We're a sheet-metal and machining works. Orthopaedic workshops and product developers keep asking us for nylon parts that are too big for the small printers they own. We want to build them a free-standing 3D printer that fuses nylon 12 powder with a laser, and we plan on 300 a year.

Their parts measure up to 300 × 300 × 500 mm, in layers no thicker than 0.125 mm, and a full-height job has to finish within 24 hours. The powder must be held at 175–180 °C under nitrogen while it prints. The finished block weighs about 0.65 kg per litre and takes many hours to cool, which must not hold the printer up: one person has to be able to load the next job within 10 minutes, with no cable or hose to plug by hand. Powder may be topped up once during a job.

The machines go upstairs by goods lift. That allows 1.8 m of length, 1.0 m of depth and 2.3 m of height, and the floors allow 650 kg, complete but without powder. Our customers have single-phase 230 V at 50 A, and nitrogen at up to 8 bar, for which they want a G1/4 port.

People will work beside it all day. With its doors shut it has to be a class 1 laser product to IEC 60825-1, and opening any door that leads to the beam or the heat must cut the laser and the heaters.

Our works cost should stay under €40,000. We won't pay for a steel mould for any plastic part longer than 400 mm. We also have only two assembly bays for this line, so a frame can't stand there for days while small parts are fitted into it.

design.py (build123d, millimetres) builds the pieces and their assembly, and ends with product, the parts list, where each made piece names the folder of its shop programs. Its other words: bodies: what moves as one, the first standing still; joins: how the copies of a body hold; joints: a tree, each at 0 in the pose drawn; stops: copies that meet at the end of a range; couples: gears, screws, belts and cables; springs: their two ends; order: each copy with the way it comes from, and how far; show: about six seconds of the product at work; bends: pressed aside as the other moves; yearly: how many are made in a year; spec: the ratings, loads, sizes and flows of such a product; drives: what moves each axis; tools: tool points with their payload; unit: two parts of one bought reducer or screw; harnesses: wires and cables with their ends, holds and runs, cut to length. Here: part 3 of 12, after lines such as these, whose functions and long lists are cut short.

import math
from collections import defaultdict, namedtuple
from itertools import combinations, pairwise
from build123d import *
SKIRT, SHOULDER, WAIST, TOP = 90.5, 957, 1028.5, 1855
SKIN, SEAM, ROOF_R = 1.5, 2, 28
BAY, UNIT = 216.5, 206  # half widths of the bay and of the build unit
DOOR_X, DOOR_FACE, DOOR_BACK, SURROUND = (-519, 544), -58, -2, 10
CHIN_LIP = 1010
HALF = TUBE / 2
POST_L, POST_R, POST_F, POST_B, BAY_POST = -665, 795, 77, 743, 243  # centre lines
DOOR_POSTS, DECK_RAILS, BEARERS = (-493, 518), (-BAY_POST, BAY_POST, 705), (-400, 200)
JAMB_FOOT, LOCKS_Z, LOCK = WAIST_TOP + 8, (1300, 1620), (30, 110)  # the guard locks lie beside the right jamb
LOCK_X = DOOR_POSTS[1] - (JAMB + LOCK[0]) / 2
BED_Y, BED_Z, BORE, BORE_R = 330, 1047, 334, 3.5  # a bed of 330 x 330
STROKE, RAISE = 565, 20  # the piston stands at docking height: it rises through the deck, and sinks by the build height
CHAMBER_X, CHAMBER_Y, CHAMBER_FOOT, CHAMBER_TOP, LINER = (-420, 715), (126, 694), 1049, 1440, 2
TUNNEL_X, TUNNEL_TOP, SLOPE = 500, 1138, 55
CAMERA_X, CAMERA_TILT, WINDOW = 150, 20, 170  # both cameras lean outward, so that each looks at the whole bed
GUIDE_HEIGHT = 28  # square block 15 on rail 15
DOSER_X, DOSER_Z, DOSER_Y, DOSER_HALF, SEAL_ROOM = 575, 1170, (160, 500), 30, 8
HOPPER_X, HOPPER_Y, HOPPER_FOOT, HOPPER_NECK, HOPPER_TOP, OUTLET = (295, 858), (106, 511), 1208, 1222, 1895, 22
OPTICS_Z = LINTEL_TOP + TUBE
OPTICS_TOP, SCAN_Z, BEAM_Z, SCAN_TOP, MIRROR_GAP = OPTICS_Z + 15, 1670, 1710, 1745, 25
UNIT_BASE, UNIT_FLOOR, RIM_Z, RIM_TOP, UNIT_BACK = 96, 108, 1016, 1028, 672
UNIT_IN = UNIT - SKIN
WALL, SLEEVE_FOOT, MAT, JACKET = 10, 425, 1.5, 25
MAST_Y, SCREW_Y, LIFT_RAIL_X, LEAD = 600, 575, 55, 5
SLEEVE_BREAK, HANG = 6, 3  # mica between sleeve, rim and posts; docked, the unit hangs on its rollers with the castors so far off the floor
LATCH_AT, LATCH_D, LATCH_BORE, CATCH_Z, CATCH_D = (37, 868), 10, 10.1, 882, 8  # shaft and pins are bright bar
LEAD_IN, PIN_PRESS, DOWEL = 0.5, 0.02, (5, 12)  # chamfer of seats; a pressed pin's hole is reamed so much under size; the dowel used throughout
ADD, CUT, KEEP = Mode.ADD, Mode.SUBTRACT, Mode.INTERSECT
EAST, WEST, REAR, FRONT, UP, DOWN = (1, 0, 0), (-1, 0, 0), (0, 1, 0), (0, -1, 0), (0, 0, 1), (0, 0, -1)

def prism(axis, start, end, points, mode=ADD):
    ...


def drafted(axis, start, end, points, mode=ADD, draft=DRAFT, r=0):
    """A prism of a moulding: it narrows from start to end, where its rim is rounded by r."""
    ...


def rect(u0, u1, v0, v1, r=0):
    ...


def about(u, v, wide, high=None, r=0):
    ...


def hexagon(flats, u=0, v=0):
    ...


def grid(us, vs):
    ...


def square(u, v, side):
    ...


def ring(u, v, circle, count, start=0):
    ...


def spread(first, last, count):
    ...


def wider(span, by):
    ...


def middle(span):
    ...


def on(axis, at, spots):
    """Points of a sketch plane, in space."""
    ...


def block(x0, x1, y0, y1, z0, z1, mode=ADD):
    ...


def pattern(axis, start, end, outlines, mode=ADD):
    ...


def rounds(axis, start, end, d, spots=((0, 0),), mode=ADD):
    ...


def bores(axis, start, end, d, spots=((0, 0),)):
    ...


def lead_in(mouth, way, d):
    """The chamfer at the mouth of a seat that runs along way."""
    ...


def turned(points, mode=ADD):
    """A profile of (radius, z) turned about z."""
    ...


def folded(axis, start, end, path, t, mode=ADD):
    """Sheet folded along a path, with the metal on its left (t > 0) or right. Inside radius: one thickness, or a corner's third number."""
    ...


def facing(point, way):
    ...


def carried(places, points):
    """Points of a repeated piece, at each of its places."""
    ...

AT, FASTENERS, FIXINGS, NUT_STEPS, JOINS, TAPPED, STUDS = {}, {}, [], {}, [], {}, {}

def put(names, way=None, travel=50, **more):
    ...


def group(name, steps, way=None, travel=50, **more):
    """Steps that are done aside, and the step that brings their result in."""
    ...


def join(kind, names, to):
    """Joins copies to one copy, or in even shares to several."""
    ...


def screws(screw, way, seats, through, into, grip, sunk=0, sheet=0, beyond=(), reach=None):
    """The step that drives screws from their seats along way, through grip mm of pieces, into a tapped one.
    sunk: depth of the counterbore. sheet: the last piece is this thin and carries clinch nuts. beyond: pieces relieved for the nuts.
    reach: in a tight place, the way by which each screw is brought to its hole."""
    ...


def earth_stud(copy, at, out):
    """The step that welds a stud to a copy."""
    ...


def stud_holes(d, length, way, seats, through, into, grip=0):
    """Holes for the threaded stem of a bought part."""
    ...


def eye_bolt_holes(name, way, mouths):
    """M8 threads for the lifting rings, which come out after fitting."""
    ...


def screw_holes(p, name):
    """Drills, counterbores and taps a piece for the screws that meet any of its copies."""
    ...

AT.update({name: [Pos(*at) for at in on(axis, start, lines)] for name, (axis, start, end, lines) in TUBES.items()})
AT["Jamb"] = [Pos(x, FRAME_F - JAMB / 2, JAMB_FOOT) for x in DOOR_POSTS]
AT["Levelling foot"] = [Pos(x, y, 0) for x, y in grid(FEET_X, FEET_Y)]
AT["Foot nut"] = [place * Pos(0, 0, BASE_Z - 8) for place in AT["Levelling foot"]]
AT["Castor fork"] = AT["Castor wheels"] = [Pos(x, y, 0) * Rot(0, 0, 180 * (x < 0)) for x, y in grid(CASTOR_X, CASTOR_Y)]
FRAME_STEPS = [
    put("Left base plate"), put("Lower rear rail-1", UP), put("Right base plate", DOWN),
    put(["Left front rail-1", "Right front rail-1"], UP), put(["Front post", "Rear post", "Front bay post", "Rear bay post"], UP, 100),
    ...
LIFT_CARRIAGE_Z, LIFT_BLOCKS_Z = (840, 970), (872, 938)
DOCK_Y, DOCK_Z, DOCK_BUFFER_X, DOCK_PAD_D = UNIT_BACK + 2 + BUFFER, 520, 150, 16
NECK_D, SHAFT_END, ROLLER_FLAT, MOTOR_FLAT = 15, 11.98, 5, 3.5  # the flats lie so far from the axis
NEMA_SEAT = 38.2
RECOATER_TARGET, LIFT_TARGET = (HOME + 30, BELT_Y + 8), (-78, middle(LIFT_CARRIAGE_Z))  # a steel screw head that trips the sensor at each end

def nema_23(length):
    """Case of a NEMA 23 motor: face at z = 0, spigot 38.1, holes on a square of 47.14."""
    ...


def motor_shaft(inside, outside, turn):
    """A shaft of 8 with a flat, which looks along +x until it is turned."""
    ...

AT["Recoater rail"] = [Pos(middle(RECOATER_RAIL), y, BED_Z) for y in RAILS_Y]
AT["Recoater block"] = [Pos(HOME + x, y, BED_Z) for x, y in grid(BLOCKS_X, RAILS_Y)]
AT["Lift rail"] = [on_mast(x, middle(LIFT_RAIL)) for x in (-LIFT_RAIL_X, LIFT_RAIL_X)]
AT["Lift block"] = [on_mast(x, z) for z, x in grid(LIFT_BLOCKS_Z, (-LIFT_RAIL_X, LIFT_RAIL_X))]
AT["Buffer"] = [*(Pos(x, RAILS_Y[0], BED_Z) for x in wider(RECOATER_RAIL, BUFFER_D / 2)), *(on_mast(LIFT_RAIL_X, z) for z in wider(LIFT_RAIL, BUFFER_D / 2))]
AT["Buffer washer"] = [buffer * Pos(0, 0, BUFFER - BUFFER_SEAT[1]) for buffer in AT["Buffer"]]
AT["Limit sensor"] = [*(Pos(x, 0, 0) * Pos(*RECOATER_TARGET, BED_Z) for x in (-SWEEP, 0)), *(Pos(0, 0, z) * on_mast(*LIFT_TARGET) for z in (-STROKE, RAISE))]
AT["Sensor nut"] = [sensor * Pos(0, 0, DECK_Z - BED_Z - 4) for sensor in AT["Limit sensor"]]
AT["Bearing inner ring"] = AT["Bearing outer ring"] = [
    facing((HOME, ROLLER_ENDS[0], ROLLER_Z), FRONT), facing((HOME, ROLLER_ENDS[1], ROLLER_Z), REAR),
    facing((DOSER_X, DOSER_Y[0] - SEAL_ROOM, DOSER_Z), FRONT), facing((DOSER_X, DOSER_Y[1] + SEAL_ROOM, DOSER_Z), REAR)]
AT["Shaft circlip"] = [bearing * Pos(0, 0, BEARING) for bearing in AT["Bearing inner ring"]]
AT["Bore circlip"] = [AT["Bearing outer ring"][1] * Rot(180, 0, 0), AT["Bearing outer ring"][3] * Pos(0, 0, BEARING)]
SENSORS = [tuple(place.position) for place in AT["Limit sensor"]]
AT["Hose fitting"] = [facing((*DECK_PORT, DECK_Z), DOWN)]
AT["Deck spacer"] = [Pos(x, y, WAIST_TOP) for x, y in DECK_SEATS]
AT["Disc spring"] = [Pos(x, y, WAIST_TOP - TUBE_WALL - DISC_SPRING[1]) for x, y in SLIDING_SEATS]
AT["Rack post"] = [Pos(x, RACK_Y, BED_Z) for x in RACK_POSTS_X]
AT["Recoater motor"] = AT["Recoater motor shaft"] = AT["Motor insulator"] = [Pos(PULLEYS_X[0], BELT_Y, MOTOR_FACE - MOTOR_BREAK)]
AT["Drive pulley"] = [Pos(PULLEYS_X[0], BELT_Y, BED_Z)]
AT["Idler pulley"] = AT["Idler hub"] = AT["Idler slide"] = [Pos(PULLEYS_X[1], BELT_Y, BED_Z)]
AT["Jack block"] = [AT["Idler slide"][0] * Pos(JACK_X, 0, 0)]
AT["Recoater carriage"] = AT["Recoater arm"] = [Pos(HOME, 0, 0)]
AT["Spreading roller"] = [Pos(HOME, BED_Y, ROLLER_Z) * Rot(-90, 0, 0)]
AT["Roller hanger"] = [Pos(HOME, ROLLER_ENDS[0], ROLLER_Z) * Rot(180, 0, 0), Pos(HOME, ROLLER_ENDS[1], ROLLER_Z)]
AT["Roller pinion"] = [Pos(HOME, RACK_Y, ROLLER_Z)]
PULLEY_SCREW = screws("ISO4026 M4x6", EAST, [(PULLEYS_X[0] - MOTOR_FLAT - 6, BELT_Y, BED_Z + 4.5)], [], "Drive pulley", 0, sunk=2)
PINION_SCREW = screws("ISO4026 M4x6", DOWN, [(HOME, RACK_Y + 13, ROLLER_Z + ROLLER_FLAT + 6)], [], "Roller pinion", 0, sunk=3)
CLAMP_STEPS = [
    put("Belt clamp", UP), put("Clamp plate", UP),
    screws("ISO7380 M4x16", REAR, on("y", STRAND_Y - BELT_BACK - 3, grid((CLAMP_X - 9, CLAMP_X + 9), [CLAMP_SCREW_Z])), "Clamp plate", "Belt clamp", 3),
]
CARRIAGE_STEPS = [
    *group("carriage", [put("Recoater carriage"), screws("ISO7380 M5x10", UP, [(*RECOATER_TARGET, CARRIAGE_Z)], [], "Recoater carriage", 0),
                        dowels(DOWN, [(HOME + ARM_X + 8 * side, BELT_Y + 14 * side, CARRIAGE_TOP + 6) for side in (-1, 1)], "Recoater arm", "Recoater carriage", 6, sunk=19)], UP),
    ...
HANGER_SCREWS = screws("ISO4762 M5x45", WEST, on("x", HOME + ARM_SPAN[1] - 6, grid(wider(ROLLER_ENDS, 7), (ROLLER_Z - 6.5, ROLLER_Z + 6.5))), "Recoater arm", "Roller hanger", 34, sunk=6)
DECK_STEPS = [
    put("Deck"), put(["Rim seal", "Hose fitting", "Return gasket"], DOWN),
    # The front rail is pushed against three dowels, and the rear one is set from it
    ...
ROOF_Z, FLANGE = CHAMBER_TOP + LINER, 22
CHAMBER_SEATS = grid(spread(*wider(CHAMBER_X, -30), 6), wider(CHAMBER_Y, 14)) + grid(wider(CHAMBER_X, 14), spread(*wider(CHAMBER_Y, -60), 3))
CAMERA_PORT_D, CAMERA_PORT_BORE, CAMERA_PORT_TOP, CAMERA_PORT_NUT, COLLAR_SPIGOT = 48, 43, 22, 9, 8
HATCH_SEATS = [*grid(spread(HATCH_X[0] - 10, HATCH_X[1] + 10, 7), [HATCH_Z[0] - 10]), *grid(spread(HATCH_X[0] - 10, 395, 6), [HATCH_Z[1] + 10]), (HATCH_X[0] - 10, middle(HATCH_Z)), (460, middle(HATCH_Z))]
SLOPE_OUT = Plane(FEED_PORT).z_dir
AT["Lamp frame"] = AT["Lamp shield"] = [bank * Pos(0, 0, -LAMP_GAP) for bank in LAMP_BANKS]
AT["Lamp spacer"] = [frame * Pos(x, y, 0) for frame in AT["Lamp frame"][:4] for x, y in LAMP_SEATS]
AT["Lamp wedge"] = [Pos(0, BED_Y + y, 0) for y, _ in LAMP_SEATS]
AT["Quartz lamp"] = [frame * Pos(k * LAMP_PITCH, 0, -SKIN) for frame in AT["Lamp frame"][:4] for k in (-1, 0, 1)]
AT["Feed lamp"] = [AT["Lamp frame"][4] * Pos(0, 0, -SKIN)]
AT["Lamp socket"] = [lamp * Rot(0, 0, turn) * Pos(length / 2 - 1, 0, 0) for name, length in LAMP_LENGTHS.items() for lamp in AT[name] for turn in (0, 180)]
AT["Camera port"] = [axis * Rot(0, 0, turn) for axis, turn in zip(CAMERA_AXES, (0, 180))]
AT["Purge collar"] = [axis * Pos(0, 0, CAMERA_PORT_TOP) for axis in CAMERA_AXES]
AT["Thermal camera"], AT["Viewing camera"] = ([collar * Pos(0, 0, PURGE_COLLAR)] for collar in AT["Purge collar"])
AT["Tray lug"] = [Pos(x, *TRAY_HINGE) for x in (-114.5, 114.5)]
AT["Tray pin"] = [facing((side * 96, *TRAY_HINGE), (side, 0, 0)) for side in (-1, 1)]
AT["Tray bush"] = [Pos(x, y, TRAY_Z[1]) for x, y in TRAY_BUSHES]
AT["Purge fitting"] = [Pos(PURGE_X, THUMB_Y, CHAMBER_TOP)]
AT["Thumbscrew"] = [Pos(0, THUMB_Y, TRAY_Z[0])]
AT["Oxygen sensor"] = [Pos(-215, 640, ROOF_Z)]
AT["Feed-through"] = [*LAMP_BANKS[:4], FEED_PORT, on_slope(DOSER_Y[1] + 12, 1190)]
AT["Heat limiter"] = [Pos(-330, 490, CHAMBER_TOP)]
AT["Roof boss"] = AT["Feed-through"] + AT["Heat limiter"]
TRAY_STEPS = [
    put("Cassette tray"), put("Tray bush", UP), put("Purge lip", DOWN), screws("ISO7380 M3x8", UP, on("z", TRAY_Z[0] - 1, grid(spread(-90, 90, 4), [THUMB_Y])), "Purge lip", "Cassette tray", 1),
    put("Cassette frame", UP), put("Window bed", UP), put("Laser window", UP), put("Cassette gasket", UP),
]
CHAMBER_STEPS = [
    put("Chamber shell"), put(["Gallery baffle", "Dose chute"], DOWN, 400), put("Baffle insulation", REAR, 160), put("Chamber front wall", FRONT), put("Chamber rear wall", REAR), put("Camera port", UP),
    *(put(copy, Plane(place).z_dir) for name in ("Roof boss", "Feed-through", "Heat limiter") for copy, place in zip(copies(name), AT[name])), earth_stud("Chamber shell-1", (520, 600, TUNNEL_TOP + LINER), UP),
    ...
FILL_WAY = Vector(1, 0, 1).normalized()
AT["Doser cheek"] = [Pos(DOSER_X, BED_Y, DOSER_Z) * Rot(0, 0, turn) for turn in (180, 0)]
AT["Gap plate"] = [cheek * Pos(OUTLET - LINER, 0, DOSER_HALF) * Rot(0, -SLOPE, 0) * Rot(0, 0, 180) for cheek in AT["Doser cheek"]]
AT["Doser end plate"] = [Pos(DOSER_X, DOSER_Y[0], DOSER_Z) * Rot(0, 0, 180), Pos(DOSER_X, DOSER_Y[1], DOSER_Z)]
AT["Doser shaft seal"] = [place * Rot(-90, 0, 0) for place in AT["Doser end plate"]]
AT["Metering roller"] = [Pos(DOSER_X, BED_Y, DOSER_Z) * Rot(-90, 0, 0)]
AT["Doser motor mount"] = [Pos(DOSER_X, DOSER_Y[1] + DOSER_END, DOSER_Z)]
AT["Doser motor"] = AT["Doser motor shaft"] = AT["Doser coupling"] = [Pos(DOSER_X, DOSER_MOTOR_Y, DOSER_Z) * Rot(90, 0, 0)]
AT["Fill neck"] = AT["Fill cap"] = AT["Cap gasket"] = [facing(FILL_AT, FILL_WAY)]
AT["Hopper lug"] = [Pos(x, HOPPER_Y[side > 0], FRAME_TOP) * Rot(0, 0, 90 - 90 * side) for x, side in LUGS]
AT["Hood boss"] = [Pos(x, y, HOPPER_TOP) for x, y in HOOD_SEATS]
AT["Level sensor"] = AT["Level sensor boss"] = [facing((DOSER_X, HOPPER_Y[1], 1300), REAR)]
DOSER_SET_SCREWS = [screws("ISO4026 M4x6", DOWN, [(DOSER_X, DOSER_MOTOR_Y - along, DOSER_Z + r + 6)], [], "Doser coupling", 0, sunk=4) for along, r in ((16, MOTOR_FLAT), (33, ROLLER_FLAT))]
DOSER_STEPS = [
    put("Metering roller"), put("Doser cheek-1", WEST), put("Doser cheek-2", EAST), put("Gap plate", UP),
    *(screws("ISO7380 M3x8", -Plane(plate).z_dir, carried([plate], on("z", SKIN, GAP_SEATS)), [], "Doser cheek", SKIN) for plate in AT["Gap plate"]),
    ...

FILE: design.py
PROCESS_STEPS = [
    *DECK_STEPS, put("Chamber gasket", UP, 100), *group("chamber", CHAMBER_STEPS, UP, 120),
    screws("ISO7380 M5x16", DOWN, on("z", CHAMBER_FOOT + LINER, CHAMBER_SEATS), ["Chamber shell", "Chamber front wall", "Chamber rear wall", "Chamber gasket"], "Deck", 4),
    put("Front insulation", FRONT), put(["Rear insulation", "Tunnel insulation"], REAR, 80), put("End insulation", WEST), put("Roof insulation", UP), put("Slope insulation", SLOPE_OUT),
    put("Hatch gasket", REAR), *group("gallery hatch", [put("Gallery hatch"), put("Hatch insulation", REAR)], REAR),
    screws("ISO7380 M4x10", FRONT, on("y", CHAMBER_Y[1] + 2 * LINER + 2, HATCH_SEATS), ["Gallery hatch", "Hatch gasket"], "Chamber rear wall", LINER + 2, sheet=LINER),
    *group("doser", DOSER_STEPS, UP),
    screws("ISO4762 M5x12", DOWN, on("z", TUNNEL_TOP + LINER + 8, grid((DOSER_X - 54, DOSER_X + 54), spread(*wider(DOSER_Y, -20), 3))), "Doser cheek", "Chamber shell", 8, sheet=LINER),
]
HOPPER_STEPS = [
    *group("hopper", [put("Hopper flange"), put("Hopper left wall", UP), put("Hopper right wall", EAST), put("Hopper front wall", FRONT), put("Hopper rear wall", REAR),
                      put(["Hopper lug-1", "Hopper lug-2"], FRONT), put(["Hopper lug-3", "Hopper lug-4", "Level sensor boss"], REAR), put("Hood boss", UP),
                      put("Fill neck", FILL_WAY), put("Sight glass", FRONT), *group("cap", [put("Fill cap"), put("Cap gasket", -FILL_WAY)], FILL_WAY), put("Hopper gasket", DOWN)], UP, 750),
    screws("ISO4017 M5x16", DOWN, on("z", HOPPER_FOOT, grid((DOSER_X - 37, DOSER_X + 37), spread(*wider(DOSER_Y, -40), 3))), ["Hopper flange", "Hopper gasket"], "Doser cheek", 8),
    screws("ISO7380 M6x12", DOWN, carried(AT["Hopper lug"][:2], [(0, 32, 4)]), "Hopper lug", "Front top rail", 4),
    screws("ISO7380 M6x12", DOWN, carried(AT["Hopper lug"][2:], [(0, 32, 4)]), "Hopper lug", "Hopper rail", 4),
    put("Level sensor", REAR), earth_stud("Hopper rear wall-1", (520, HOPPER_Y[1], 1310), REAR),
]

# ======================================================================== Laser and scan head
SCAN_SIDE, TOWER_CIRCLE, GALVO_D, COLLIMATOR_D = 130, 143, 28, 34
LASER_X, LASER_Y, LASER_TOP, FIBRE_BOOT = (-440, -200), (150, 560), OPTICS_TOP + 116, (-250, 510)
COMPUTER_AT, COMPUTER_SIZE, LACING_Y, LACING_TOP = (-68, 510), (196, 140), 700, OPTICS_Z + 5
GALVO_X_Y, TOWER, TOWER_BORE, TOWER_PILOTS, PILOT, LENS_THREAD, LENS_DROP = BED_Y + MIRROR_GAP, SCAN_Z - OPTICS_TOP, 126, (132, 100), 4, 85, 8
COLLAR, SLIT, BEAM_D, BEAM_PORT = 12, 1.5, 20, (-42, -18)
AT["Lens tower"] = [Pos(0, BED_Y, OPTICS_TOP)]
AT["Scan lens"] = [Pos(0, BED_Y, SCAN_Z - LENS_DROP)]
AT["Galvo motor"] = AT["Galvo mirror"] = [Pos(0, GALVO_X_Y, BEAM_Z) * Rot(0, 0, -45), Pos(0, BED_Y, BEAM_Z) * Rot(0, 90, 0) * Rot(0, 0, -45)]
AT["Galvo clamp"] = [Pos(0, GALVO_X_Y, SCAN_TOP), Location(Plane((SCAN_SIDE / 2, BED_Y, BEAM_Z), REAR, EAST))]
AT["Collimator clamp"] = [Location(Plane((-SCAN_SIDE / 2, GALVO_X_Y, BEAM_Z), FRONT, WEST))]
AT["Collimator"] = [AT["Collimator clamp"][0] * Pos(0, 0, COLLAR)]
SHROUD_Z = (ROOF_Z + 2.5, OPTICS_Z + 3.5)  # each gasket of 3 is squeezed by 0.5
AT["Shroud gasket"] = [Pos(0, BED_Y, z) for z in (SHROUD_Z[0] - 3, SHROUD_Z[1])]
AT["Galvo driver"] = [Pos(130, 520, OPTICS_TOP)]
AT["Computer"] = [Pos(*COMPUTER_AT, OPTICS_TOP)]


def collar(d):
    prism("z", 0, COLLAR, rect(-d / 2 - 6, d / 2 + 6, -d / 2 - 9, d / 2 + 13, 2))
    bores("z", 0, COLLAR, d)


def split_collar(d):
    collar(d)
    block(-SLIT / 2, SLIT / 2, 0, d, 0, COLLAR, CUT)


def collar_screws(name, k, d):
    """Two screws hold a collar on the scan block; the third draws its slit shut."""
    place = AT[name][k]
    return [screws("ISO4762 M4x20", -Plane(place).z_dir, carried([place], on("z", COLLAR, grid((1 - d / 2, d / 2 - 1), [-d / 2 - 4]))), name, "Scan block", COLLAR),
            screws("ISO4762 M4x16", Plane(place).x_dir, carried([place], [(-8, d / 2 + 6, COLLAR / 2)]), name, name, 8, sunk=d / 2)]


def make_optics_plate():
    with BuildPart() as p:
        prism("z", OPTICS_Z, OPTICS_TOP, rect(LASER_X[0] - 15, BEARERS[1] + HALF, *wider(LASER_Y, 30), 6))
        bores("z", OPTICS_Z, OPTICS_TOP, TOWER_PILOTS[0], [(0, BED_Y)])
        prism("z", OPTICS_Z, OPTICS_Z + 6, about(0, BED_Y, WINDOW + 10.6, r=6), CUT)
        screw_holes(p, "Optics plate")
    return p.part


def make_beam_shroud():
    with BuildPart() as p:
        prism("z", *SHROUD_Z, about(0, BED_Y, WINDOW + 10, r=6))
        prism("z", *SHROUD_Z, about(0, BED_Y, WINDOW + 2, r=2), CUT)
    return p.part


def make_shroud_gasket():
    with BuildPart() as p:
        prism("z", 0, 3, about(0, 0, WINDOW + 10, r=6))
        prism("z", 0, 3, about(0, 0, WINDOW - 4, r=2), CUT)
    return p.part


def make_lens_tower():
    """Carries the lens, and centres the scan block over the optics plate by a spigot at each end."""
    with BuildPart() as p:
        (foot, head), bore, lens = (d / 2 - 0.04 for d in TOWER_PILOTS), TOWER_BORE / 2, LENS_THREAD / 2
        turned([(bore, -PILOT), (foot - LEAD_IN, -PILOT), (foot, LEAD_IN - PILOT), (foot, 0), (80, 0), (80, TOWER), (head, TOWER), (head, TOWER + PILOT - LEAD_IN),
                (head - LEAD_IN, TOWER + PILOT), (lens, TOWER + PILOT), (lens, TOWER - LENS_DROP), (bore, TOWER - LENS_DROP)])  # lens thread M85x1
        screw_holes(p, "Lens tower")
    return p.part


def make_scan_block():
    with BuildPart() as p:
        prism("z", SCAN_Z, SCAN_TOP, about(0, BED_Y, SCAN_SIDE, r=6))
        bores("z", SCAN_Z, SCAN_Z + PILOT + 1, TOWER_PILOTS[1], [(0, BED_Y)])
        bores("z", SCAN_Z, BEAM_Z + 18, 80, [(0, BED_Y)])
        bores("z", BEAM_Z, SCAN_TOP, GALVO_D, [(0, GALVO_X_Y)])
        bores("x", 0, SCAN_SIDE / 2, GALVO_D, [(BED_Y, BEAM_Z)])
        bores("x", -SCAN_SIDE / 2, BEAM_PORT[0], COLLIMATOR_D, [(GALVO_X_Y, BEAM_Z)])
        bores("x", *BEAM_PORT, BEAM_D, [(GALVO_X_Y, BEAM_Z)])
        screw_holes(p, "Scan block")
    return p.part


def make_galvo_clamp():
    with BuildPart() as p:
        split_collar(GALVO_D)
        screw_holes(p, "Galvo clamp")
    return p.part


def make_collimator_clamp():
    with BuildPart() as p:
        split_collar(COLLIMATOR_D)
        screw_holes(p, "Collimator clamp")
    return p.part


def make_scan_lens():
    with BuildPart() as p:
        turned([(0, -56), (54, -56), (54, -60), (60, -60), (60, -16), (48, -8), (48, 0), (42.5, 0), (42.5, 10), (0, 10)])
        pattern("z", -60, -57, [about(0, 0, 130, 4), about(0, 0, 4, 130)], CUT)  # slots for the lens spanner, which reaches up through the open cassette tray
    return p.part


def make_galvo_motor():
    with BuildPart() as p:
        turned([(0, 35), (2.55, 35), (2.55, 22), (GALVO_D / 2, 22), (GALVO_D / 2, 80), (17, 80), (17, 100), (0, 100)])
    return p.part


def make_galvo_mirror():
    with BuildPart() as p:
        prism("y", -1, 1, about(0, 0, 20, 30, 5))
        rounds("z", 14, 35, 5)
    return p.part


def make_collimator():
    with BuildPart() as p:
        turned([(0, -32), (COLLIMATOR_D / 2, -32), (COLLIMATOR_D / 2, 0), (20, 0), (20, 65), (6, 80), (0, 80)])
    return p.part


def make_fibre_laser():
    with BuildPart() as p:
        prism("z", OPTICS_TOP, OPTICS_TOP + 4, rect(*wider(LASER_X, 15), *LASER_Y, 4))
        prism("y", *LASER_Y, rect(*LASER_X, OPTICS_TOP + 4, LASER_TOP))
        prism("x", FIBRE_BOOT[0], LASER_X[1], about(FIBRE_BOOT[1], BEAM_Z - 2, 20, r=4))
        for y, into in zip(LASER_Y, (6, -6)):
            pattern("y", y, y + into, [about(x, LASER_TOP - 32, 6, 50) for x in spread(*wider(LASER_X, -20), 17)], CUT)
        screw_holes(p, "Fibre laser")
        sockets("Fibre laser")
    return p.part


def make_galvo_driver():
    with BuildPart() as p:
        prism("z", 0, 3, about(0, 0, 150, 100, 4))
        block(-60, 60, -50, 50, 3, 48)
        pattern("y", -50, 50, [about(x, 44, 6, 10) for x in spread(-50, 50, 11)], CUT)
        screw_holes(p, "Galvo driver")
        sockets("Galvo driver")
    return p.part


def make_computer():
    with BuildPart() as p:
        wide, deep = COMPUTER_SIZE
        prism("z", 0, 3, about(0, 0, wide + 34, deep, 4))
        prism("z", 3, 62, about(0, 0, wide, deep))
        pattern("z", 54, 62, [about(x, 0, 7, deep) for x in spread(-84, 84, 15)], CUT)
        screw_holes(p, "Computer")
        sockets("Computer")
    return p.part


def make_lacing_bar():
    """The cables of the optics deck are tied to it."""
    with BuildPart() as p:
        block(*wider(BEARERS, HALF), LACING_Y - 8, LACING_Y + 12, OPTICS_Z, LACING_TOP)
        screw_holes(p, "Lacing bar")
    return p.part


def camera_steps(camera, k):
    """Camera and collar are put together on the bench, brought in from the middle under the optics bearer, and screwed into their port."""
    port = Plane(AT["Camera port"][k])
    return group(camera.lower(), [put(f"Purge collar-{k + 1}"), put(camera, port.z_dir)], path=[list(port.z_dir * (COLLAR_SPIGOT + 1)), list(port.x_dir * 60), [0, 0, 50]])


eye_bolt_holes("Optics plate", DOWN, on("z", OPTICS_TOP, grid(wider(BEARERS, -50), wider(LASER_Y, 16))))
join("glue", "Shroud gasket", "Beam shroud")
join("clamp", ["Galvo clamp", "Collimator clamp"], ["Galvo motor", "Collimator"])
COLLAR_SCREWS = [collar_screws("Galvo clamp", 0, GALVO_D), collar_screws("Galvo clamp", 1, GALVO_D), collar_screws("Collimator clamp", 0, COLLIMATOR_D)]

OPTICS_STEPS = [
    put("Oxygen sensor", UP), screws("ISO7380 M4x10", DOWN, carried(AT["Oxygen sensor"], on("z", 4, ring(0, 0, 36, 3))), "Oxygen sensor", "Chamber shell", 4, sheet=LINER),
    *camera_steps("Thermal camera", 0), *camera_steps("Viewing camera", 1), put("Purge fitting", UP), put("Shroud gasket-1", UP), put("Beam shroud", UP), put("Shroud gasket-2", UP),
    *group("optics", [
        put("Scan block"), put("Galvo clamp-1", UP), put("Galvo clamp-2", EAST), put("Collimator clamp", WEST), *(fixing for fixing, _ in COLLAR_SCREWS),
        put(["Galvo motor-1", "Galvo mirror-1"], UP, 80), put(["Galvo motor-2", "Galvo mirror-2"], EAST, 100), put("Collimator", WEST), *(pinch for _, pinch in COLLAR_SCREWS),
        put("Lens tower", DOWN), put("Scan lens", DOWN, 100),
        screws("ISO4762 M5x45", DOWN, on("z", SCAN_Z + 35, ring(0, BED_Y, TOWER_CIRCLE, 4, 45)), "Scan block", "Lens tower", 35, sunk=40),
        put("Optics plate", DOWN), screws("ISO4762 M5x20", UP, on("z", OPTICS_Z + 6, ring(0, BED_Y, TOWER_CIRCLE, 4, 45)), "Optics plate", "Lens tower", 9),
        put(["Fibre laser", "Galvo driver", "Computer"], UP, 150),
        screws("ISO4762 M4x12", DOWN, carried(AT["Computer"], on("z", 3, grid((-107, 107), (-50, 50)))), "Computer", "Optics plate", 3),
        screws("ISO4762 M5x16", DOWN, on("z", OPTICS_TOP + 4, grid(wider(LASER_X, 8), wider(LASER_Y, -30))), "Fibre laser", "Optics plate", 4),
        screws("ISO4762 M4x12", DOWN, carried(AT["Galvo driver"], on("z", 3, grid((-68, 68), (-35, 35)))), "Galvo driver", "Optics plate", 3)], UP, 300),
    screws("ISO4762 M6x20", DOWN, on("z", OPTICS_TOP, grid(BEARERS, wider(LASER_Y, 16))), "Optics plate", "Optics bearer", 15),
    put("Lacing bar", UP), screws("ISO7380 M4x10", DOWN, on("z", LACING_TOP, grid(BEARERS, [LACING_Y + 7])), "Lacing bar", "Optics bearer", LACING_TOP - OPTICS_Z),
]

# ======================================================================== Build unit
SLEEVE_BACK, POST_Y, HEAD_X = BED_Y + BORE / 2, (50, 80), UNIT - 20
UNIT_POST_X = UNIT_IN - 15
TONGUE_Z, SHOE_Y, CARRIAGE_Y = (870, 940), (SLEEVE_BACK - 16, SLEEVE_BACK - 2), 540
NUT_Z, SHOULDER_Z, TAIL_Z, LIFT_MOTOR_Z, SCREW_FLAT, NUT_SEAT, TONGUE_R = 885, 295, 985, 216, 4.5, 28.1, 3
PISTON_Z, PISTON_CHEEKS_X, BAND = BED_Z - RAISE - 30, (-30, 30), 0.3
FELT, LEAD_HOLE, MAT_TAB, BRACKET_Z, UNIT_TERMINALS_Z = 34, (19, 440), SLEEVE_FOOT - 8, 580, (385, 425)
LEAD_TIES = [((85, CARRIAGE_Y + 16, 848), EAST, UP), ((LIFT_RAIL_X, CARRIAGE_Y + 9, LIFT_CARRIAGE_Z[1]), UP, EAST)]  # on the carriage: mouth, out and along
MAST_BACK, SLEEVE_TOP, SLOT_HALF = MAST_Y + 15, RIM_Z - SLEEVE_BREAK, 7
GUIDE_D, BAND_GUIDES_Z, FELT_PROUD = 12, (TONGUE_Z[0] - 56, TONGUE_Z[1] + 50), 1  # the felt is cut so much larger than its room on every side
DOCK_ROLLERS_Y, DOCK_ROLLER_Z, DOCK_ROLLER_D, DOCK_ROLLER_STEM = (140, 480), middle((RIM_Z, RIM_TOP)), 13, (5, 12)
UNIT_LOCK_AT, ARMATURE, HOOK_PLAY = (95, 465), 8, 1
PISTON_SEATS = square(0, BED_Y, BORE - FELT)
POCKET_FOOT, POCKET_DEPTH, EAR_TOP, PANEL_TOP = 826, 24, 868, 895
SPRING_Y, SPRING_Z = middle(POST_Y), (829, 858)
HANDLE_SEATS, BAR_Z = grid((10 - UNIT, UNIT - 10), (895, 935)), (889, 917)
HEAD_LINE = [(POCKET_DEPTH, PANEL_TOP + 1), (POCKET_DEPTH, SHOULDER), (36, SHOULDER + 6), (36, 992), (-40, 992, 6), (DOOR_FACE, CHIN_LIP), (DOOR_FACE, RIM_TOP, 1), (POST_Y[0] - 0.5, RIM_TOP)]
HEAD_PORTS = [(POCKET_DEPTH + 7, 914), (25, 999), (-40, RIM_TOP - 7)]
LID, LID_FOOT, LID_LINING = BORE + 42, 380, 2  # a square lid; it stands on the unit's front until it is laid on the rim
LID_FACE, LID_MID = -LID_LINING - JACKET - SKIN, LID_FOOT + LID / 2
AT["Unit castor fork"] = AT["Unit castor wheels"] = [Pos(x, y, 0) for x, y in grid((-165, 165), (98, 625))]
AT["Unit post"] = [Pos(side * UNIT_POST_X, middle(POST_Y), 0) for side in (-1, 1)]
AT["Post insulator"] = AT["Unit post"]
AT["Band guide"] = [facing((0, SLEEVE_BACK - BAND - GUIDE_D / 2, z), EAST) for z in BAND_GUIDES_Z]
AT["Dock roller"] = [facing((side * UNIT, y, DOCK_ROLLER_Z), (side, 0, 0)) for side, y in grid((-1, 1), DOCK_ROLLERS_Y)]
AT["Lock armature"] = [Pos(UNIT_LOCK_AT[0], UNIT_BACK + 2, UNIT_LOCK_AT[1]) * Rot(0, 90, 0), *(Pos(LOCK_X, DOOR_BACK, z) for z in LOCKS_Z)]
AT["Sleeve side wall"] = AT["Sleeve side insulation"] = [Pos(0, BED_Y, 0) * Rot(0, 0, turn) for turn in (180, 0)]
AT["Sleeve rear wall"] = [Pos(0, SLEEVE_BACK + WALL / 2, 0) * Rot(0, 0, turn) for turn in (180, 0)]
AT["Wall heater"] = [Pos(0, BED_Y, 0) * Rot(0, 0, turn) for turn in (180, 0, -90)]
AT["Rear wall heater"] = AT["Sleeve rear insulation"] = [Pos(side * 111, SLEEVE_BACK + WALL, 0) for side in (-1, 1)]
AT["Piston spacer"] = [Pos(x, y, PISTON_Z + 10) for x, y in PISTON_SEATS]
AT["Piston cheek"] = [Pos(x, 0, 0) for x in PISTON_CHEEKS_X]
AT["Lift screw"] = AT["Lift nut"] = AT["Fixed support"] = AT["Tail support"] = [Pos(0, SCREW_Y, 0)]
AT["Lift motor"] = AT["Lift motor shaft"] = AT["Lift coupling"] = [Pos(0, SCREW_Y, LIFT_MOTOR_Z)]
AT["Unit side skin"] = [Pos(x, 0, 0) for x in (-UNIT, UNIT_IN)]
AT["Latch hook"] = [Pos(side * (UNIT + 3.5), *LATCH_AT) for side in (-1, 1)]
AT["Hook washer"] = [facing((side * (UNIT + 6), *LATCH_AT), (side, 0, 0)) for side in (-1, 1)]
AT["Latch shaft"] = AT["Latch paddle"] = [Pos(0, *LATCH_AT)]
AT["Latch spring"] = [Pos(0, SPRING_Y, SPRING_Z[0])]
AT["Lid handle"] = [Pos(side * LID / 2, LID_FACE / 2, LID_MID) * Rot(0, 0, 90 - 90 * side) for side in (-1, 1)]


def make_unit_base():
    with BuildPart() as p:
        prism("z", UNIT_BASE, UNIT_FLOOR, rect(-UNIT_IN, UNIT_IN, 4, UNIT_BACK, 3))
        screw_holes(p, "Unit base")
    return p.part


def make_unit_castor_fork():
    with BuildPart() as p:
        prism("z", UNIT_BASE - 3, UNIT_BASE, about(0, 0, 70, r=6))
        rounds("z", 78, UNIT_BASE - 3, 56)
        prism("x", -27, 27, [(19, 80), (-17, 80), (-52, 12 + HANG, 8), (19, 68)])
        block(-24, 24, -70, 30, 0, 73 + HANG, CUT)
        bores("x", -27, 27, 8.2, [(-30, 35 + HANG)])
        screw_holes(p, "Unit castor fork")
    return p.part


def make_unit_castor_wheels():
    with BuildPart() as p:
        for side in (-1, 1):
            rounds("x", side * 2, side * 22.5, 70, [(-30, 35 + HANG)])
        fillet(p.edges().filter_by(GeomType.CIRCLE), 6)
        rounds("x", -28, 28, 8, [(-30, 35 + HANG)])
        for side in (-1, 1):
            prism("x", side * 27.2, side * 31, hexagon(12, -30, 35 + HANG))
    return p.part


def make_unit_post():
    with BuildPart() as p:
        block(-15, 15, -15, 15, UNIT_FLOOR, SLEEVE_TOP)
        screw_holes(p, "Unit post")
    return p.part


def make_post_insulator():
    with BuildPart() as p:
        prism("z", SLEEVE_TOP, RIM_Z, about(0, 0, 24, r=3))
        screw_holes(p, "Post insulator")
    return p.part


def make_sleeve_insulator():
    """Keeps the walls' heat from the rim. It is slit like the rear wall."""
    with BuildPart() as p:
        prism("z", SLEEVE_TOP, RIM_Z, about(0, BED_Y, BORE + 2 * WALL))
        prism("z", SLEEVE_TOP, RIM_Z, about(0, BED_Y, BORE), CUT)
        block(-SLOT_HALF, SLOT_HALF, BED_Y, UNIT_BACK, SLEEVE_TOP, RIM_Z, CUT)
        screw_holes(p, "Sleeve insulator")
    return p.part


def make_dock_roller():
    """Its flange runs inside the dock rail."""
    with BuildPart() as p:
        r, (d, length) = DOCK_ROLLER_D / 2, DOCK_ROLLER_STEM
        turned([(0, -length), (d / 2, -length), (d / 2, 0), (r + 2, 0), (r + 2, 0.6), (r, 1.6), (r, 9), (0, 9)])
        prism("z", 6, 9, hexagon(3), CUT)
    return p.part


def make_lock_armature():
    with BuildPart() as p:
        prism("y", 0, ARMATURE, about(0, 0, *LOCK, 3))
        screw_holes(p, "Lock armature")
    return p.part


def make_lift_mast():
    with BuildPart() as p:
        block(-120, 120, MAST_Y, MAST_BACK, UNIT_FLOOR, RIM_Z)
        prism("y", MAST_Y, MAST_BACK, rect(-34, 34, UNIT_FLOOR - 10, LIFT_MOTOR_Z + 15, 5), CUT)
        bores("y", MAST_Y, MAST_BACK, 8, [(x, z) for x, _, z in SENSORS[2:]])
        screw_holes(p, "Lift mast")
    return p.part


def make_lift_screw():
    with BuildPart() as p:
        turned([(0, SHOULDER_Z - 51), (5, SHOULDER_Z - 51), (5, SHOULDER_Z - 36), (6, SHOULDER_Z - 36), (6, SHOULDER_Z), (8, SHOULDER_Z), (8, TAIL_Z), (5, TAIL_Z), (5, TAIL_Z + 12), (0, TAIL_Z + 12)])
        block(-5, 5, -6, -SCREW_FLAT, SHOULDER_Z - 51, SHOULDER_Z - 39, CUT)
    return p.part


def make_lift_nut():
    with BuildPart() as p:
        rounds("z", NUT_Z - 10, NUT_Z, 48)  # ball nut 16
        block(-24, 24, -20, 20, NUT_Z - 10, NUT_Z, KEEP)
        rounds("z", NUT_Z, NUT_Z + 32, 28)
        prism("x", 23, 27, hexagon(7, 0, NUT_Z - 5))  # grease nipple
        rounds("x", 27, 30, 5, [(0, NUT_Z - 5)])
        bores("z", NUT_Z - 10, NUT_Z + 32, 16.1)
        screw_holes(p, "Lift nut")
    return p.part


def make_fixed_support():
    with BuildPart() as p:
        prism("z", SHOULDER_Z - 25, SHOULDER_Z, [(-30, 25), (-30, -8), (-17, -8), (-17, -18), (17, -18), (17, -8), (30, -8), (30, 25)])
        bores("z", SHOULDER_Z - 25, SHOULDER_Z, 12.04)
        screw_holes(p, "Fixed support")
    return p.part


def make_tail_support():
    with BuildPart() as p:
        prism("z", TAIL_Z, TAIL_Z + 20, [(-30, 25), (-30, -8), (-17, -8), (-17, -18), (17, -18), (17, -8), (30, -8), (30, 25)])
        bores("z", TAIL_Z, TAIL_Z + 20, 10.04)
        screw_holes(p, "Tail support")
    return p.part


def make_lift_motor():
    with BuildPart() as p:
        nema_23(105)
        screw_holes(p, "Lift motor")
        sockets("Lift motor")
    return p.part


def make_lift_motor_shaft():
    with BuildPart() as p:
        motor_shaft(20, 21, -90)
    return p.part


def make_lift_coupling():
    with BuildPart() as p:
        turned([(4, 11), (13, 11), (13, 41), (5, 41), (5, 25), (4, 25)])
        screw_holes(p, "Lift coupling")
    return p.part


def make_lift_motor_bracket():
    with BuildPart() as p:
        side = [(30, SCREW_Y - 32), (52, SCREW_Y), (52, MAST_Y), (30, MAST_Y, 3.5), (30, MAST_Y + 5)]
        prism("z", LIFT_MOTOR_Z, LIFT_MOTOR_Z + 12, side + [(-x, *rest) for x, *rest in side[::-1]])
        bores("z", LIFT_MOTOR_Z, LIFT_MOTOR_Z + 12, NEMA_SEAT, [(0, SCREW_Y)])  # NEMA 23 mount
        screw_holes(p, "Lift motor bracket")
    return p.part


def make_lift_carriage():
    with BuildPart() as p:
        block(-85, 85, CARRIAGE_Y, MAST_Y - GUIDE_HEIGHT, *LIFT_CARRIAGE_Z)
        pattern("y", SCREW_Y - 21, MAST_Y, [rect(-35, 35, *span, 8.5) for span in ((NUT_Z - 60, NUT_Z), (NUT_Z + 40, NUT_Z + 100))], CUT)
        prism("y", SCREW_Y - 21, SCREW_Y + 20, rect(-26, 26, NUT_Z, NUT_Z + 40))
        bores("z", NUT_Z, NUT_Z + 40, NUT_SEAT, [(0, SCREW_Y)])  # nut housing 16
        lead_in((0, SCREW_Y, NUT_Z), UP, NUT_SEAT)
        screw_holes(p, "Lift carriage")
    return p.part


def make_lift_tongue():
    """Passes the slot in the sleeve; its shoe lifts the sealing band off the wall under the piston."""
    with BuildPart() as p:
        side = [(25, SHOE_Y[0]), (25, SHOE_Y[1]), (6, SHOE_Y[1], TONGUE_R), (6, CARRIAGE_Y - 12, TONGUE_R), (37, CARRIAGE_Y - 12), (37, CARRIAGE_Y)]
        prism("z", *TONGUE_Z, side + [(-x, *rest) for x, *rest in side[::-1]])
        screw_holes(p, "Lift tongue")
    return p.part


def make_piston_cheek():
    with BuildPart() as p:
        prism("x", -5, 5, [(BED_Y - 120, PISTON_Z), (BED_Y - 120, PISTON_Z - 22), (SHOE_Y[0] - 20, BAND_GUIDES_Z[0] - 9, 10), (SHOE_Y[1], BAND_GUIDES_Z[0] - 9), (SHOE_Y[1], PISTON_Z)])
        screw_holes(p, "Piston cheek")
    return p.part


def make_band_guide():
    """Lays the sealing band back on the wall, above and below the shoe."""
    with BuildPart() as p:
        rounds("z", *wider(PISTON_CHEEKS_X, -5), GUIDE_D)
        screw_holes(p, "Band guide")
    return p.part


def make_piston_carrier():
    with BuildPart() as p:
        prism("z", PISTON_Z, PISTON_Z + 10, about(0, BED_Y, BORE - 3, r=4))
        bores("z", PISTON_Z, PISTON_Z + 10, 10, [LEAD_HOLE])
        screw_holes(p, "Piston carrier")
    return p.part


def make_piston_seal():
    """Square-cornered like the bore, and squeezed between carrier and plate."""
    with BuildPart() as p:
        span = wider((PISTON_Z + 10, PISTON_Z + 20), FELT_PROUD)
        prism("z", *span, about(0, BED_Y, BORE + 2 * FELT_PROUD, r=1))  # aramid felt
        prism("z", *span, about(0, BED_Y, BORE - 2 * FELT, r=6), CUT)
        bores("z", *span, 12, PISTON_SEATS)
    return p.part


def make_piston_spacer():
    with BuildPart() as p:
        rounds("z", 0, 10, 12)
        screw_holes(p, "Piston spacer")
    return p.part


def make_piston_heater():
    with BuildPart() as p:
        prism("z", PISTON_Z + 20 - MAT, PISTON_Z + 20, about(0, BED_Y, BORE - 2 * FELT - 8, r=6))
    return p.part


def make_piston_plate():
    with BuildPart() as p:
        prism("z", PISTON_Z + 20, PISTON_Z + 30, about(0, BED_Y, BORE - 2, r=4))
        screw_holes(p, "Piston plate")
    return p.part


def make_sealing_band():
    """Shuts the slot in the sleeve's rear wall against the powder."""
    with BuildPart() as p:
        wall, shoe = SLEEVE_BACK, SHOE_Y[0] - 0.2
        folded("x", -14, 14, [(wall + 24, UNIT_FLOOR + BAND), (wall, UNIT_FLOOR + BAND, 2), (wall, TONGUE_Z[0] - 50, 30), (shoe, TONGUE_Z[0] - 6, 30),
                              (shoe, TONGUE_Z[1] + 6, 30), (wall, TONGUE_Z[1] + 44, 30), (wall, RIM_Z - BAND, 2), (wall + 24, RIM_Z - BAND)], BAND)
        pattern("z", RIM_Z - 4, RIM_Z, [rect(side * 6.5, side * 16, wall - 2, wall + 25) for side in (-1, 1)], CUT)
        screw_holes(p, "Sealing band")
    return p.part


def make_sleeve_rim():
    with BuildPart() as p:
        prism("z", RIM_Z, RIM_TOP, rect(-UNIT_IN, UNIT_IN, POST_Y[0] + 3, UNIT_BACK, 3))  # clear of the head
        prism("z", RIM_Z, RIM_TOP, about(0, BED_Y, BORE, r=BORE_R), CUT)
        screw_holes(p, "Sleeve rim")
    return p.part


def make_sleeve_side_wall():
    with BuildPart() as p:
        block(BORE / 2, BORE / 2 + WALL, -BORE / 2 - WALL, BORE / 2 + WALL, SLEEVE_FOOT, SLEEVE_TOP)
        screw_holes(p, "Sleeve side wall")
    return p.part


def make_sleeve_front_wall():
    with BuildPart() as p:
        block(-BORE / 2, BORE / 2, BED_Y - BORE / 2 - WALL, BED_Y - BORE / 2, SLEEVE_FOOT, SLEEVE_TOP)
        screw_holes(p, "Sleeve front wall")
    return p.part


def make_sleeve_rear_wall():
    with BuildPart() as p:
        block(SLOT_HALF, BORE / 2, -WALL / 2, WALL / 2, SLEEVE_FOOT, SLEEVE_TOP)
        screw_holes(p, "Sleeve rear wall")
    return p.part


def make_wall_heater():
    with BuildPart() as p:
        block(BORE / 2 + WALL, BORE / 2 + WALL + MAT, -160, 160, SLEEVE_FOOT + 10, RIM_Z - 10)
        block(BORE / 2 + WALL, BORE / 2 + WALL + MAT, -12, 12, MAT_TAB, SLEEVE_FOOT + 10)
    return p.part


def make_rear_wall_heater():
    with BuildPart() as p:
        block(-55, 55, 0, MAT, SLEEVE_FOOT + 10, RIM_Z - 10)
        block(-12, 12, 0, MAT, MAT_TAB, SLEEVE_FOOT + 10)
    return p.part


def make_sleeve_side_insulation():
    with BuildPart() as p:
        face = BORE / 2 + WALL + MAT
        block(face, face + JACKET, -face - JACKET, face + JACKET, SLEEVE_FOOT, RIM_Z - 1)
    return p.part


def make_sleeve_front_insulation():
    with BuildPart() as p:
        face = BORE / 2 + WALL + MAT
        block(0.5 - face, face - 0.5, BED_Y - face - JACKET, BED_Y - face, SLEEVE_FOOT, RIM_Z - 1)
    return p.part


def make_sleeve_rear_insulation():
    with BuildPart() as p:
        block(-65, 65, MAT, MAT + JACKET, SLEEVE_FOOT, RIM_Z - 1)
    return p.part


def make_unit_side_skin():
    with BuildPart() as p:
        prism("x", 0, SKIN, rect(POST_Y[1], UNIT_BACK, SKIRT + 2, RIM_TOP, 2))
        screw_holes(p, "Unit side skin")
    return p.part


def make_unit_rear_skin():
    with BuildPart() as p:
        prism("y", UNIT_BACK, UNIT_BACK + 2, rect(-UNIT_IN, UNIT_IN, SKIRT + 2, RIM_TOP, 2))
        prism("y", UNIT_BACK, UNIT_BACK + 2, about(0, DOCK_Z, 80, 30, 3), CUT)
        pattern("y", UNIT_BACK, UNIT_BACK + 2, [about(x, 190, 6, 100, 3) for x in spread(-84, 84, 15)], CUT)
        screw_holes(p, "Unit rear skin")
    return p.part


def make_unit_front_panel():
    """Its tongue is folded in to make the pocket behind the handle."""
    with BuildPart() as p:
        folded("z", SKIRT, POCKET_FOOT - 2, [(-UNIT, POST_Y[1] - 1), (-UNIT, 0), (UNIT, 0), (UNIT, POST_Y[1] - 1)], SKIN)
        pattern("y", 0, SKIN, [rect(side * HEAD_X, side * (UNIT - 3), POCKET_FOOT - 2, EAR_TOP) for side in (-1, 1)])
        folded("x", SKIN - HEAD_X, HEAD_X - SKIN, [(0, POCKET_FOOT - 10), (0, POCKET_FOOT), (POCKET_DEPTH, POCKET_FOOT + POCKET_DEPTH), (POCKET_DEPTH, PANEL_TOP)], -SKIN)
        prism("y", POCKET_DEPTH, POCKET_DEPTH + SKIN, about(0, LATCH_AT[1], 32, 20), CUT)
        screw_holes(p, "Unit front panel")
    return p.part


def head_cheek(side):
    prism("x", side * HEAD_X, side * UNIT, [(SKIN, POCKET_FOOT - 1), (POST_Y[0], POCKET_FOOT - 1), (POST_Y[0], RIM_TOP), (DOOR_FACE, RIM_TOP, 4), (DOOR_FACE, CHIN_LIP, 6),
                                            (0, SHOULDER, 8.5), (0, EAR_TOP + 0.5), (SKIN, EAR_TOP + 0.5)])  # radius under the chin
    bores("x", side * HEAD_X, side * UNIT, LATCH_BORE, [LATCH_AT])


def make_left_head_cheek():
    with BuildPart() as p:
        head_cheek(-1)
        screw_holes(p, "Left head cheek")
    return p.part


def make_right_head_cheek():
    with BuildPart() as p:
        head_cheek(1)
        screw_holes(p, "Right head cheek")
    return p.part


def make_unit_head():
    """An extrusion with three screw ports."""
    with BuildPart() as p:
        folded("x", -HEAD_X, HEAD_X, HEAD_LINE, -3)
        rounds("x", -HEAD_X, HEAD_X, 10, HEAD_PORTS)
        screw_holes(p, "Unit head")
    return p.part


def handle_casting():
    """The handle as it leaves the sand, with stock on its two feet."""
    back = 3
    loop = [(-UNIT, back), (-UNIT, DOOR_FACE, 36), (UNIT, DOOR_FACE, 36), (UNIT, back), (HEAD_X, back), (HEAD_X, DOOR_FACE + 22, 16), (-HEAD_X, DOOR_FACE + 22, 16), (-HEAD_X, back)]
    for end in (EAR_TOP, SHOULDER):
        drafted("z", middle(BAR_Z), end, loop, draft=1.2)
    prism("x", -UNIT - 1, UNIT + 1, [(back + 1, EAR_TOP + 1), (back + 1, SHOULDER - 3), (-6, SHOULDER - 3, 4), (-30, BAR_Z[1], 12), (DOOR_FACE - 1, BAR_Z[1], 6),
                                     (DOOR_FACE - 1, BAR_Z[0], 6), (-28, BAR_Z[0], 12), (0, EAR_TOP + 1)], KEEP)


def make_unit_handle():
    with BuildPart() as p:
        handle_casting()
        block(-BAY, BAY, 0, 10, EAR_TOP, SHOULDER, CUT)
        screw_holes(p, "Unit handle")
    return p.part


def make_unit_grip():
    with BuildPart() as p:
        prism("x", -164, 164, [(DOOR_FACE + 4, 917), (DOOR_FACE + 21, 917), (DOOR_FACE + 21, 925, 6), (DOOR_FACE + 4, 925, 6)])
    return p.part


def make_lid_shelf():
    """The lid stands in it, against the front panel."""
    with BuildPart() as p:
        lip, end = LID_FACE - 2, LID / 2 + 1
        folded("x", -end, end, [(0, LID_FOOT - 25), (0, LID_FOOT), (lip, LID_FOOT), (lip, LID_FOOT + 40)], SKIN)
        for side in (-1, 1):
            prism("x", side * end, side * (end + SKIN), rect(lip - SKIN, 0, LID_FOOT - SKIN, LID_FOOT + 40))
    return p.part


def make_lid_cover():
    with BuildPart() as p:
        tray((-LID / 2, LID / 2), (LID_FOOT, LID_FOOT + LID), LID_FACE, -LID_LINING, SKIN, SKIN)
    return p.part


def make_lid_handle():
    with BuildPart() as p:
        folded("y", -10, 10, [(0, -60), (28, -60), (28, 60), (0, 60)], 2)
    return p.part


def make_lid_lagging():
    with BuildPart() as p:
        prism("y", LID_FACE + SKIN, -LID_LINING, about(0, LID_MID, LID - 4 * SKIN))
    return p.part


def make_lid_lining():
    """Aramid felt: it keeps the lagging's fibres from the powder, and grips the rim."""
    with BuildPart() as p:
        prism("y", -LID_LINING, 0, about(0, LID_MID, LID))
    return p.part


def make_latch_shaft():
    with BuildPart() as p:
        rounds("x", -UNIT - 5.5, UNIT + 5.5, LATCH_D)
        pattern("z", 4, 5, [rect(-UNIT - 6, -UNIT - 1, -5, 5), rect(-8, 8, -5, 5), rect(UNIT + 1, UNIT + 6, -5, 5)], CUT)  # flats
        screw_holes(p, "Latch shaft")
    return p.part


def paddle_casting():
    prism("x", -58, 58, [(-52, -24, 4), (-32, -24, 3), (-24, -14), (-24, 8), (-32, 19, 3), (-42, 19, 3), (-44, -2, 3), (-52, -6, 3)])
    prism("y", -55, -20, rect(-58, 58, -24, 19, 7), KEEP)
    prism("x", -15, 15, [(-26, -10), (38, -10), (38, 2), (8, 9.5), (-8, 9.5), (-10, 6, 2), (-26, 6)])
    fillet([edge for edge in edges() if abs(edge.center().Y + 24) < 0.01 and abs(edge.center().X) < 16 and -11 < edge.center().Z < 7], 1.5)


def make_latch_paddle():
    """Lifted by the fingers that hold the handle."""
    with BuildPart() as p:
        paddle_casting()
        bores("x", -15, 15, LATCH_D)
        screw_holes(p, "Latch paddle")
    return p.part


def make_latch_hook():
    """The ramp dips it under the catch pin as the unit rolls home. Its face stands square to the line from shaft to pin, so that a pull doesn't turn it."""
    with BuildPart() as p:
        pin = Vector(POST_F - LATCH_AT[0], CATCH_Z - LATCH_AT[1])
        way, reach = pin.normalized(), pin.length + CATCH_D / 2 + HOOK_PLAY
        root, tip = (((reach - way.Y * z) / way.X, z) for z in (9, 20))
        prism("x", -2.5, 2.5, [(-9.5, -9.5, 9), (tip[0] + 28, -9.5, 3), (tip[0] + 28, 3, 2), (tip[0] + 3, tip[1], 1), tip, root, (-9.5, 9.5, 9)])
        bores("x", -2.5, 2.5, LATCH_D + 0.2)
        block(-2.5, 2.5, -4, 4, 4.1, 6)
    return p.part


def make_hook_washer():
    with BuildPart() as p:
        turned(rect(2.15, 6, 0, 1))
    return p.part


def make_latch_spring():
    with BuildPart() as p:
        turned(rect(5, 6, 0, SPRING_Z[1] - SPRING_Z[0]))
    return p.part


def make_spring_bar():
    with BuildPart() as p:
        block(15 - UNIT_POST_X, UNIT_POST_X - 15, *wider(POST_Y, -5), SPRING_Z[0] - 12, SPRING_Z[0] + 8)
        bores("z", SPRING_Z[0], SPRING_Z[0] + 8, 12.5, [(0, SPRING_Y)])
        screw_holes(p, "Spring bar")
    return p.part


def make_dock_plug():
    with BuildPart() as p:
        face = middle((UNIT_BACK + 2, DOCK_Y))
        prism("y", UNIT_BACK + 2, UNIT_BACK + 6, about(0, DOCK_Z, 150, 44, 4))
        prism("y", UNIT_BACK + 6, face - 0.5, about(0, DOCK_Z, 116, 40, 4))
        prism("y", face - 0.5, face + 10, about(0, DOCK_Z, 76, 26, 3))
        rounds("y", face - 0.5, face + 14, 8, grid((-48, 48), [DOCK_Z]))
        screw_holes(p, "Dock plug")
        sockets("Dock plug")
    return p.part


def make_unit_terminals():
    with BuildPart() as p:
        prism("y", MAST_BACK, MAST_BACK + 4, rect(-44, 44, *UNIT_TERMINALS_Z, 3))
        block(-32, 32, MAST_BACK + 4, MAST_BACK + 32, *UNIT_TERMINALS_Z)
        screw_holes(p, "Unit terminals")
    return p.part


def make_lead_bracket():
    """Holds the fixed end of the loop in the piston heater's lead."""
    with BuildPart() as p:
        prism("y", MAST_BACK, MAST_BACK + 3, rect(72, UNIT - 7, BRACKET_Z - 14, BRACKET_Z + 14, 4))
        screw_holes(p, "Lead bracket")
    return p.part


def armature_steps(n, sheet):
    seats = carried(AT["Lock armature"][n - 1:n], on("y", 3.5, grid([0], (-45, 45))))
    return [put(f"Lock armature-{n}", REAR), screws("ISO4762 M4x10", FRONT, seats, "Lock armature", sheet, 3.5, sunk=ARMATURE - 3.5, sheet=2)]


for roller in AT["Dock roller"]:
    stud_holes(*DOCK_ROLLER_STEM, -Plane(roller).z_dir, [roller.position], "Unit side skin", "Sleeve rim", SKIN)
join("glue", "Wall heater", ["Sleeve side wall", "Sleeve front wall"])
join("glue", ["Sleeve side insulation", "Sleeve front insulation"], "Wall heater")
join("glue", "Rear wall heater", "Sleeve rear wall")
join("glue", "Sleeve rear insulation", "Rear wall heater")
join("glue", "Piston heater", "Piston plate")
join("glue", "Unit grip", "Unit handle")
join("weld", "Lid shelf", "Unit front panel")
join("weld", "Lid handle", "Lid cover")
join("glue", ["Lid lagging", "Lid lining"], ["Lid cover", "Lid lagging"])
join("rests", "Lid cover", "Lid shelf")
SIDES = ((1, -1, EAST), (2, 1, WEST))  # copy, side, and the way its screws point
WALL_MID = BORE / 2 + WALL / 2
LIFT_SET_SCREWS = [screws("ISO4026 M4x6", REAR, [(0, SCREW_Y - r - 6, LIFT_MOTOR_Z + up)], [], "Lift coupling", 0, sunk=4) for up, r in ((17, MOTOR_FLAT), (35, SCREW_FLAT))]
TARGET_SCREW = screws("ISO7380 M5x10", FRONT, on("y", MAST_Y - GUIDE_HEIGHT, [LIFT_TARGET]), [], "Lift carriage", 0)
NUT_SCREWS = screws("ISO4762 M5x20", UP, on("z", NUT_Z - 10, ring(0, SCREW_Y, 38, 4, 45)), "Lift nut", "Lift carriage", 10)
PISTON_ARM_STEPS = [
    screws("ISO4762 M4x30", REAR, carried(AT["Lift block"], on("z", GUIDE_HEIGHT + 25, square(0, 0, 26))), "Lift carriage", "Lift block", 25, sunk=7),
    put("Lift tongue", FRONT), screws("ISO4762 M6x25", REAR, on("y", CARRIAGE_Y - 12, grid((-30.5, 30.5), wider(TONGUE_Z, -8))), "Lift tongue", "Lift carriage", 12),
]
PISTON_STEPS = [
    put("Piston cheek", UP, 150),
    *(screws("ISO4762 M6x20", way, on("x", side * 35, grid([middle(SHOE_Y)], spread(*wider(TONGUE_Z, -9), 3))), "Piston cheek", "Lift tongue", 10) for _, side, way in SIDES),
    put("Band guide-1", DOWN), put("Band guide-2", UP),
    *(screws("ISO7380 M4x16", way, [(side * 35, *tuple(place.position)[1:]) for place in AT["Band guide"]], "Piston cheek", "Band guide", 10) for _, side, way in SIDES),
    put("Piston carrier", UP), screws("ISO4762 M5x16", DOWN, on("z", PISTON_Z + 4, grid(PISTON_CHEEKS_X, spread(BED_Y - 100, BED_Y + 120, 3))), "Piston carrier", "Piston cheek", 4, sunk=6),
    put("Piston seal", UP), put("Piston spacer", UP), *group("piston plate", [put("Piston plate"), put("Piston heater", DOWN)], UP),
    screws("ISO4762 M4x25", UP, on("z", PISTON_Z, PISTON_SEATS), ["Piston carrier", "Piston spacer"], "Piston plate", 20),
]

LATCH_STEPS = [
    put("Latch paddle", FRONT, 90), put("Latch shaft", EAST, 450),
    screws("ISO4026 M5x5", DOWN, [(0, LATCH_AT[0], LATCH_AT[1] + 9)], [], "Latch paddle", 0, sunk=1),
    put("Latch hook-1", WEST), put("Latch hook-2", EAST), put("Hook washer-1", WEST), put("Hook washer-2", EAST),
    *(screws("ISO7380 M4x10", way, [(side * (UNIT + 7), *LATCH_AT)], [], "Latch shaft", 1.5) for _, side, way in SIDES),
]
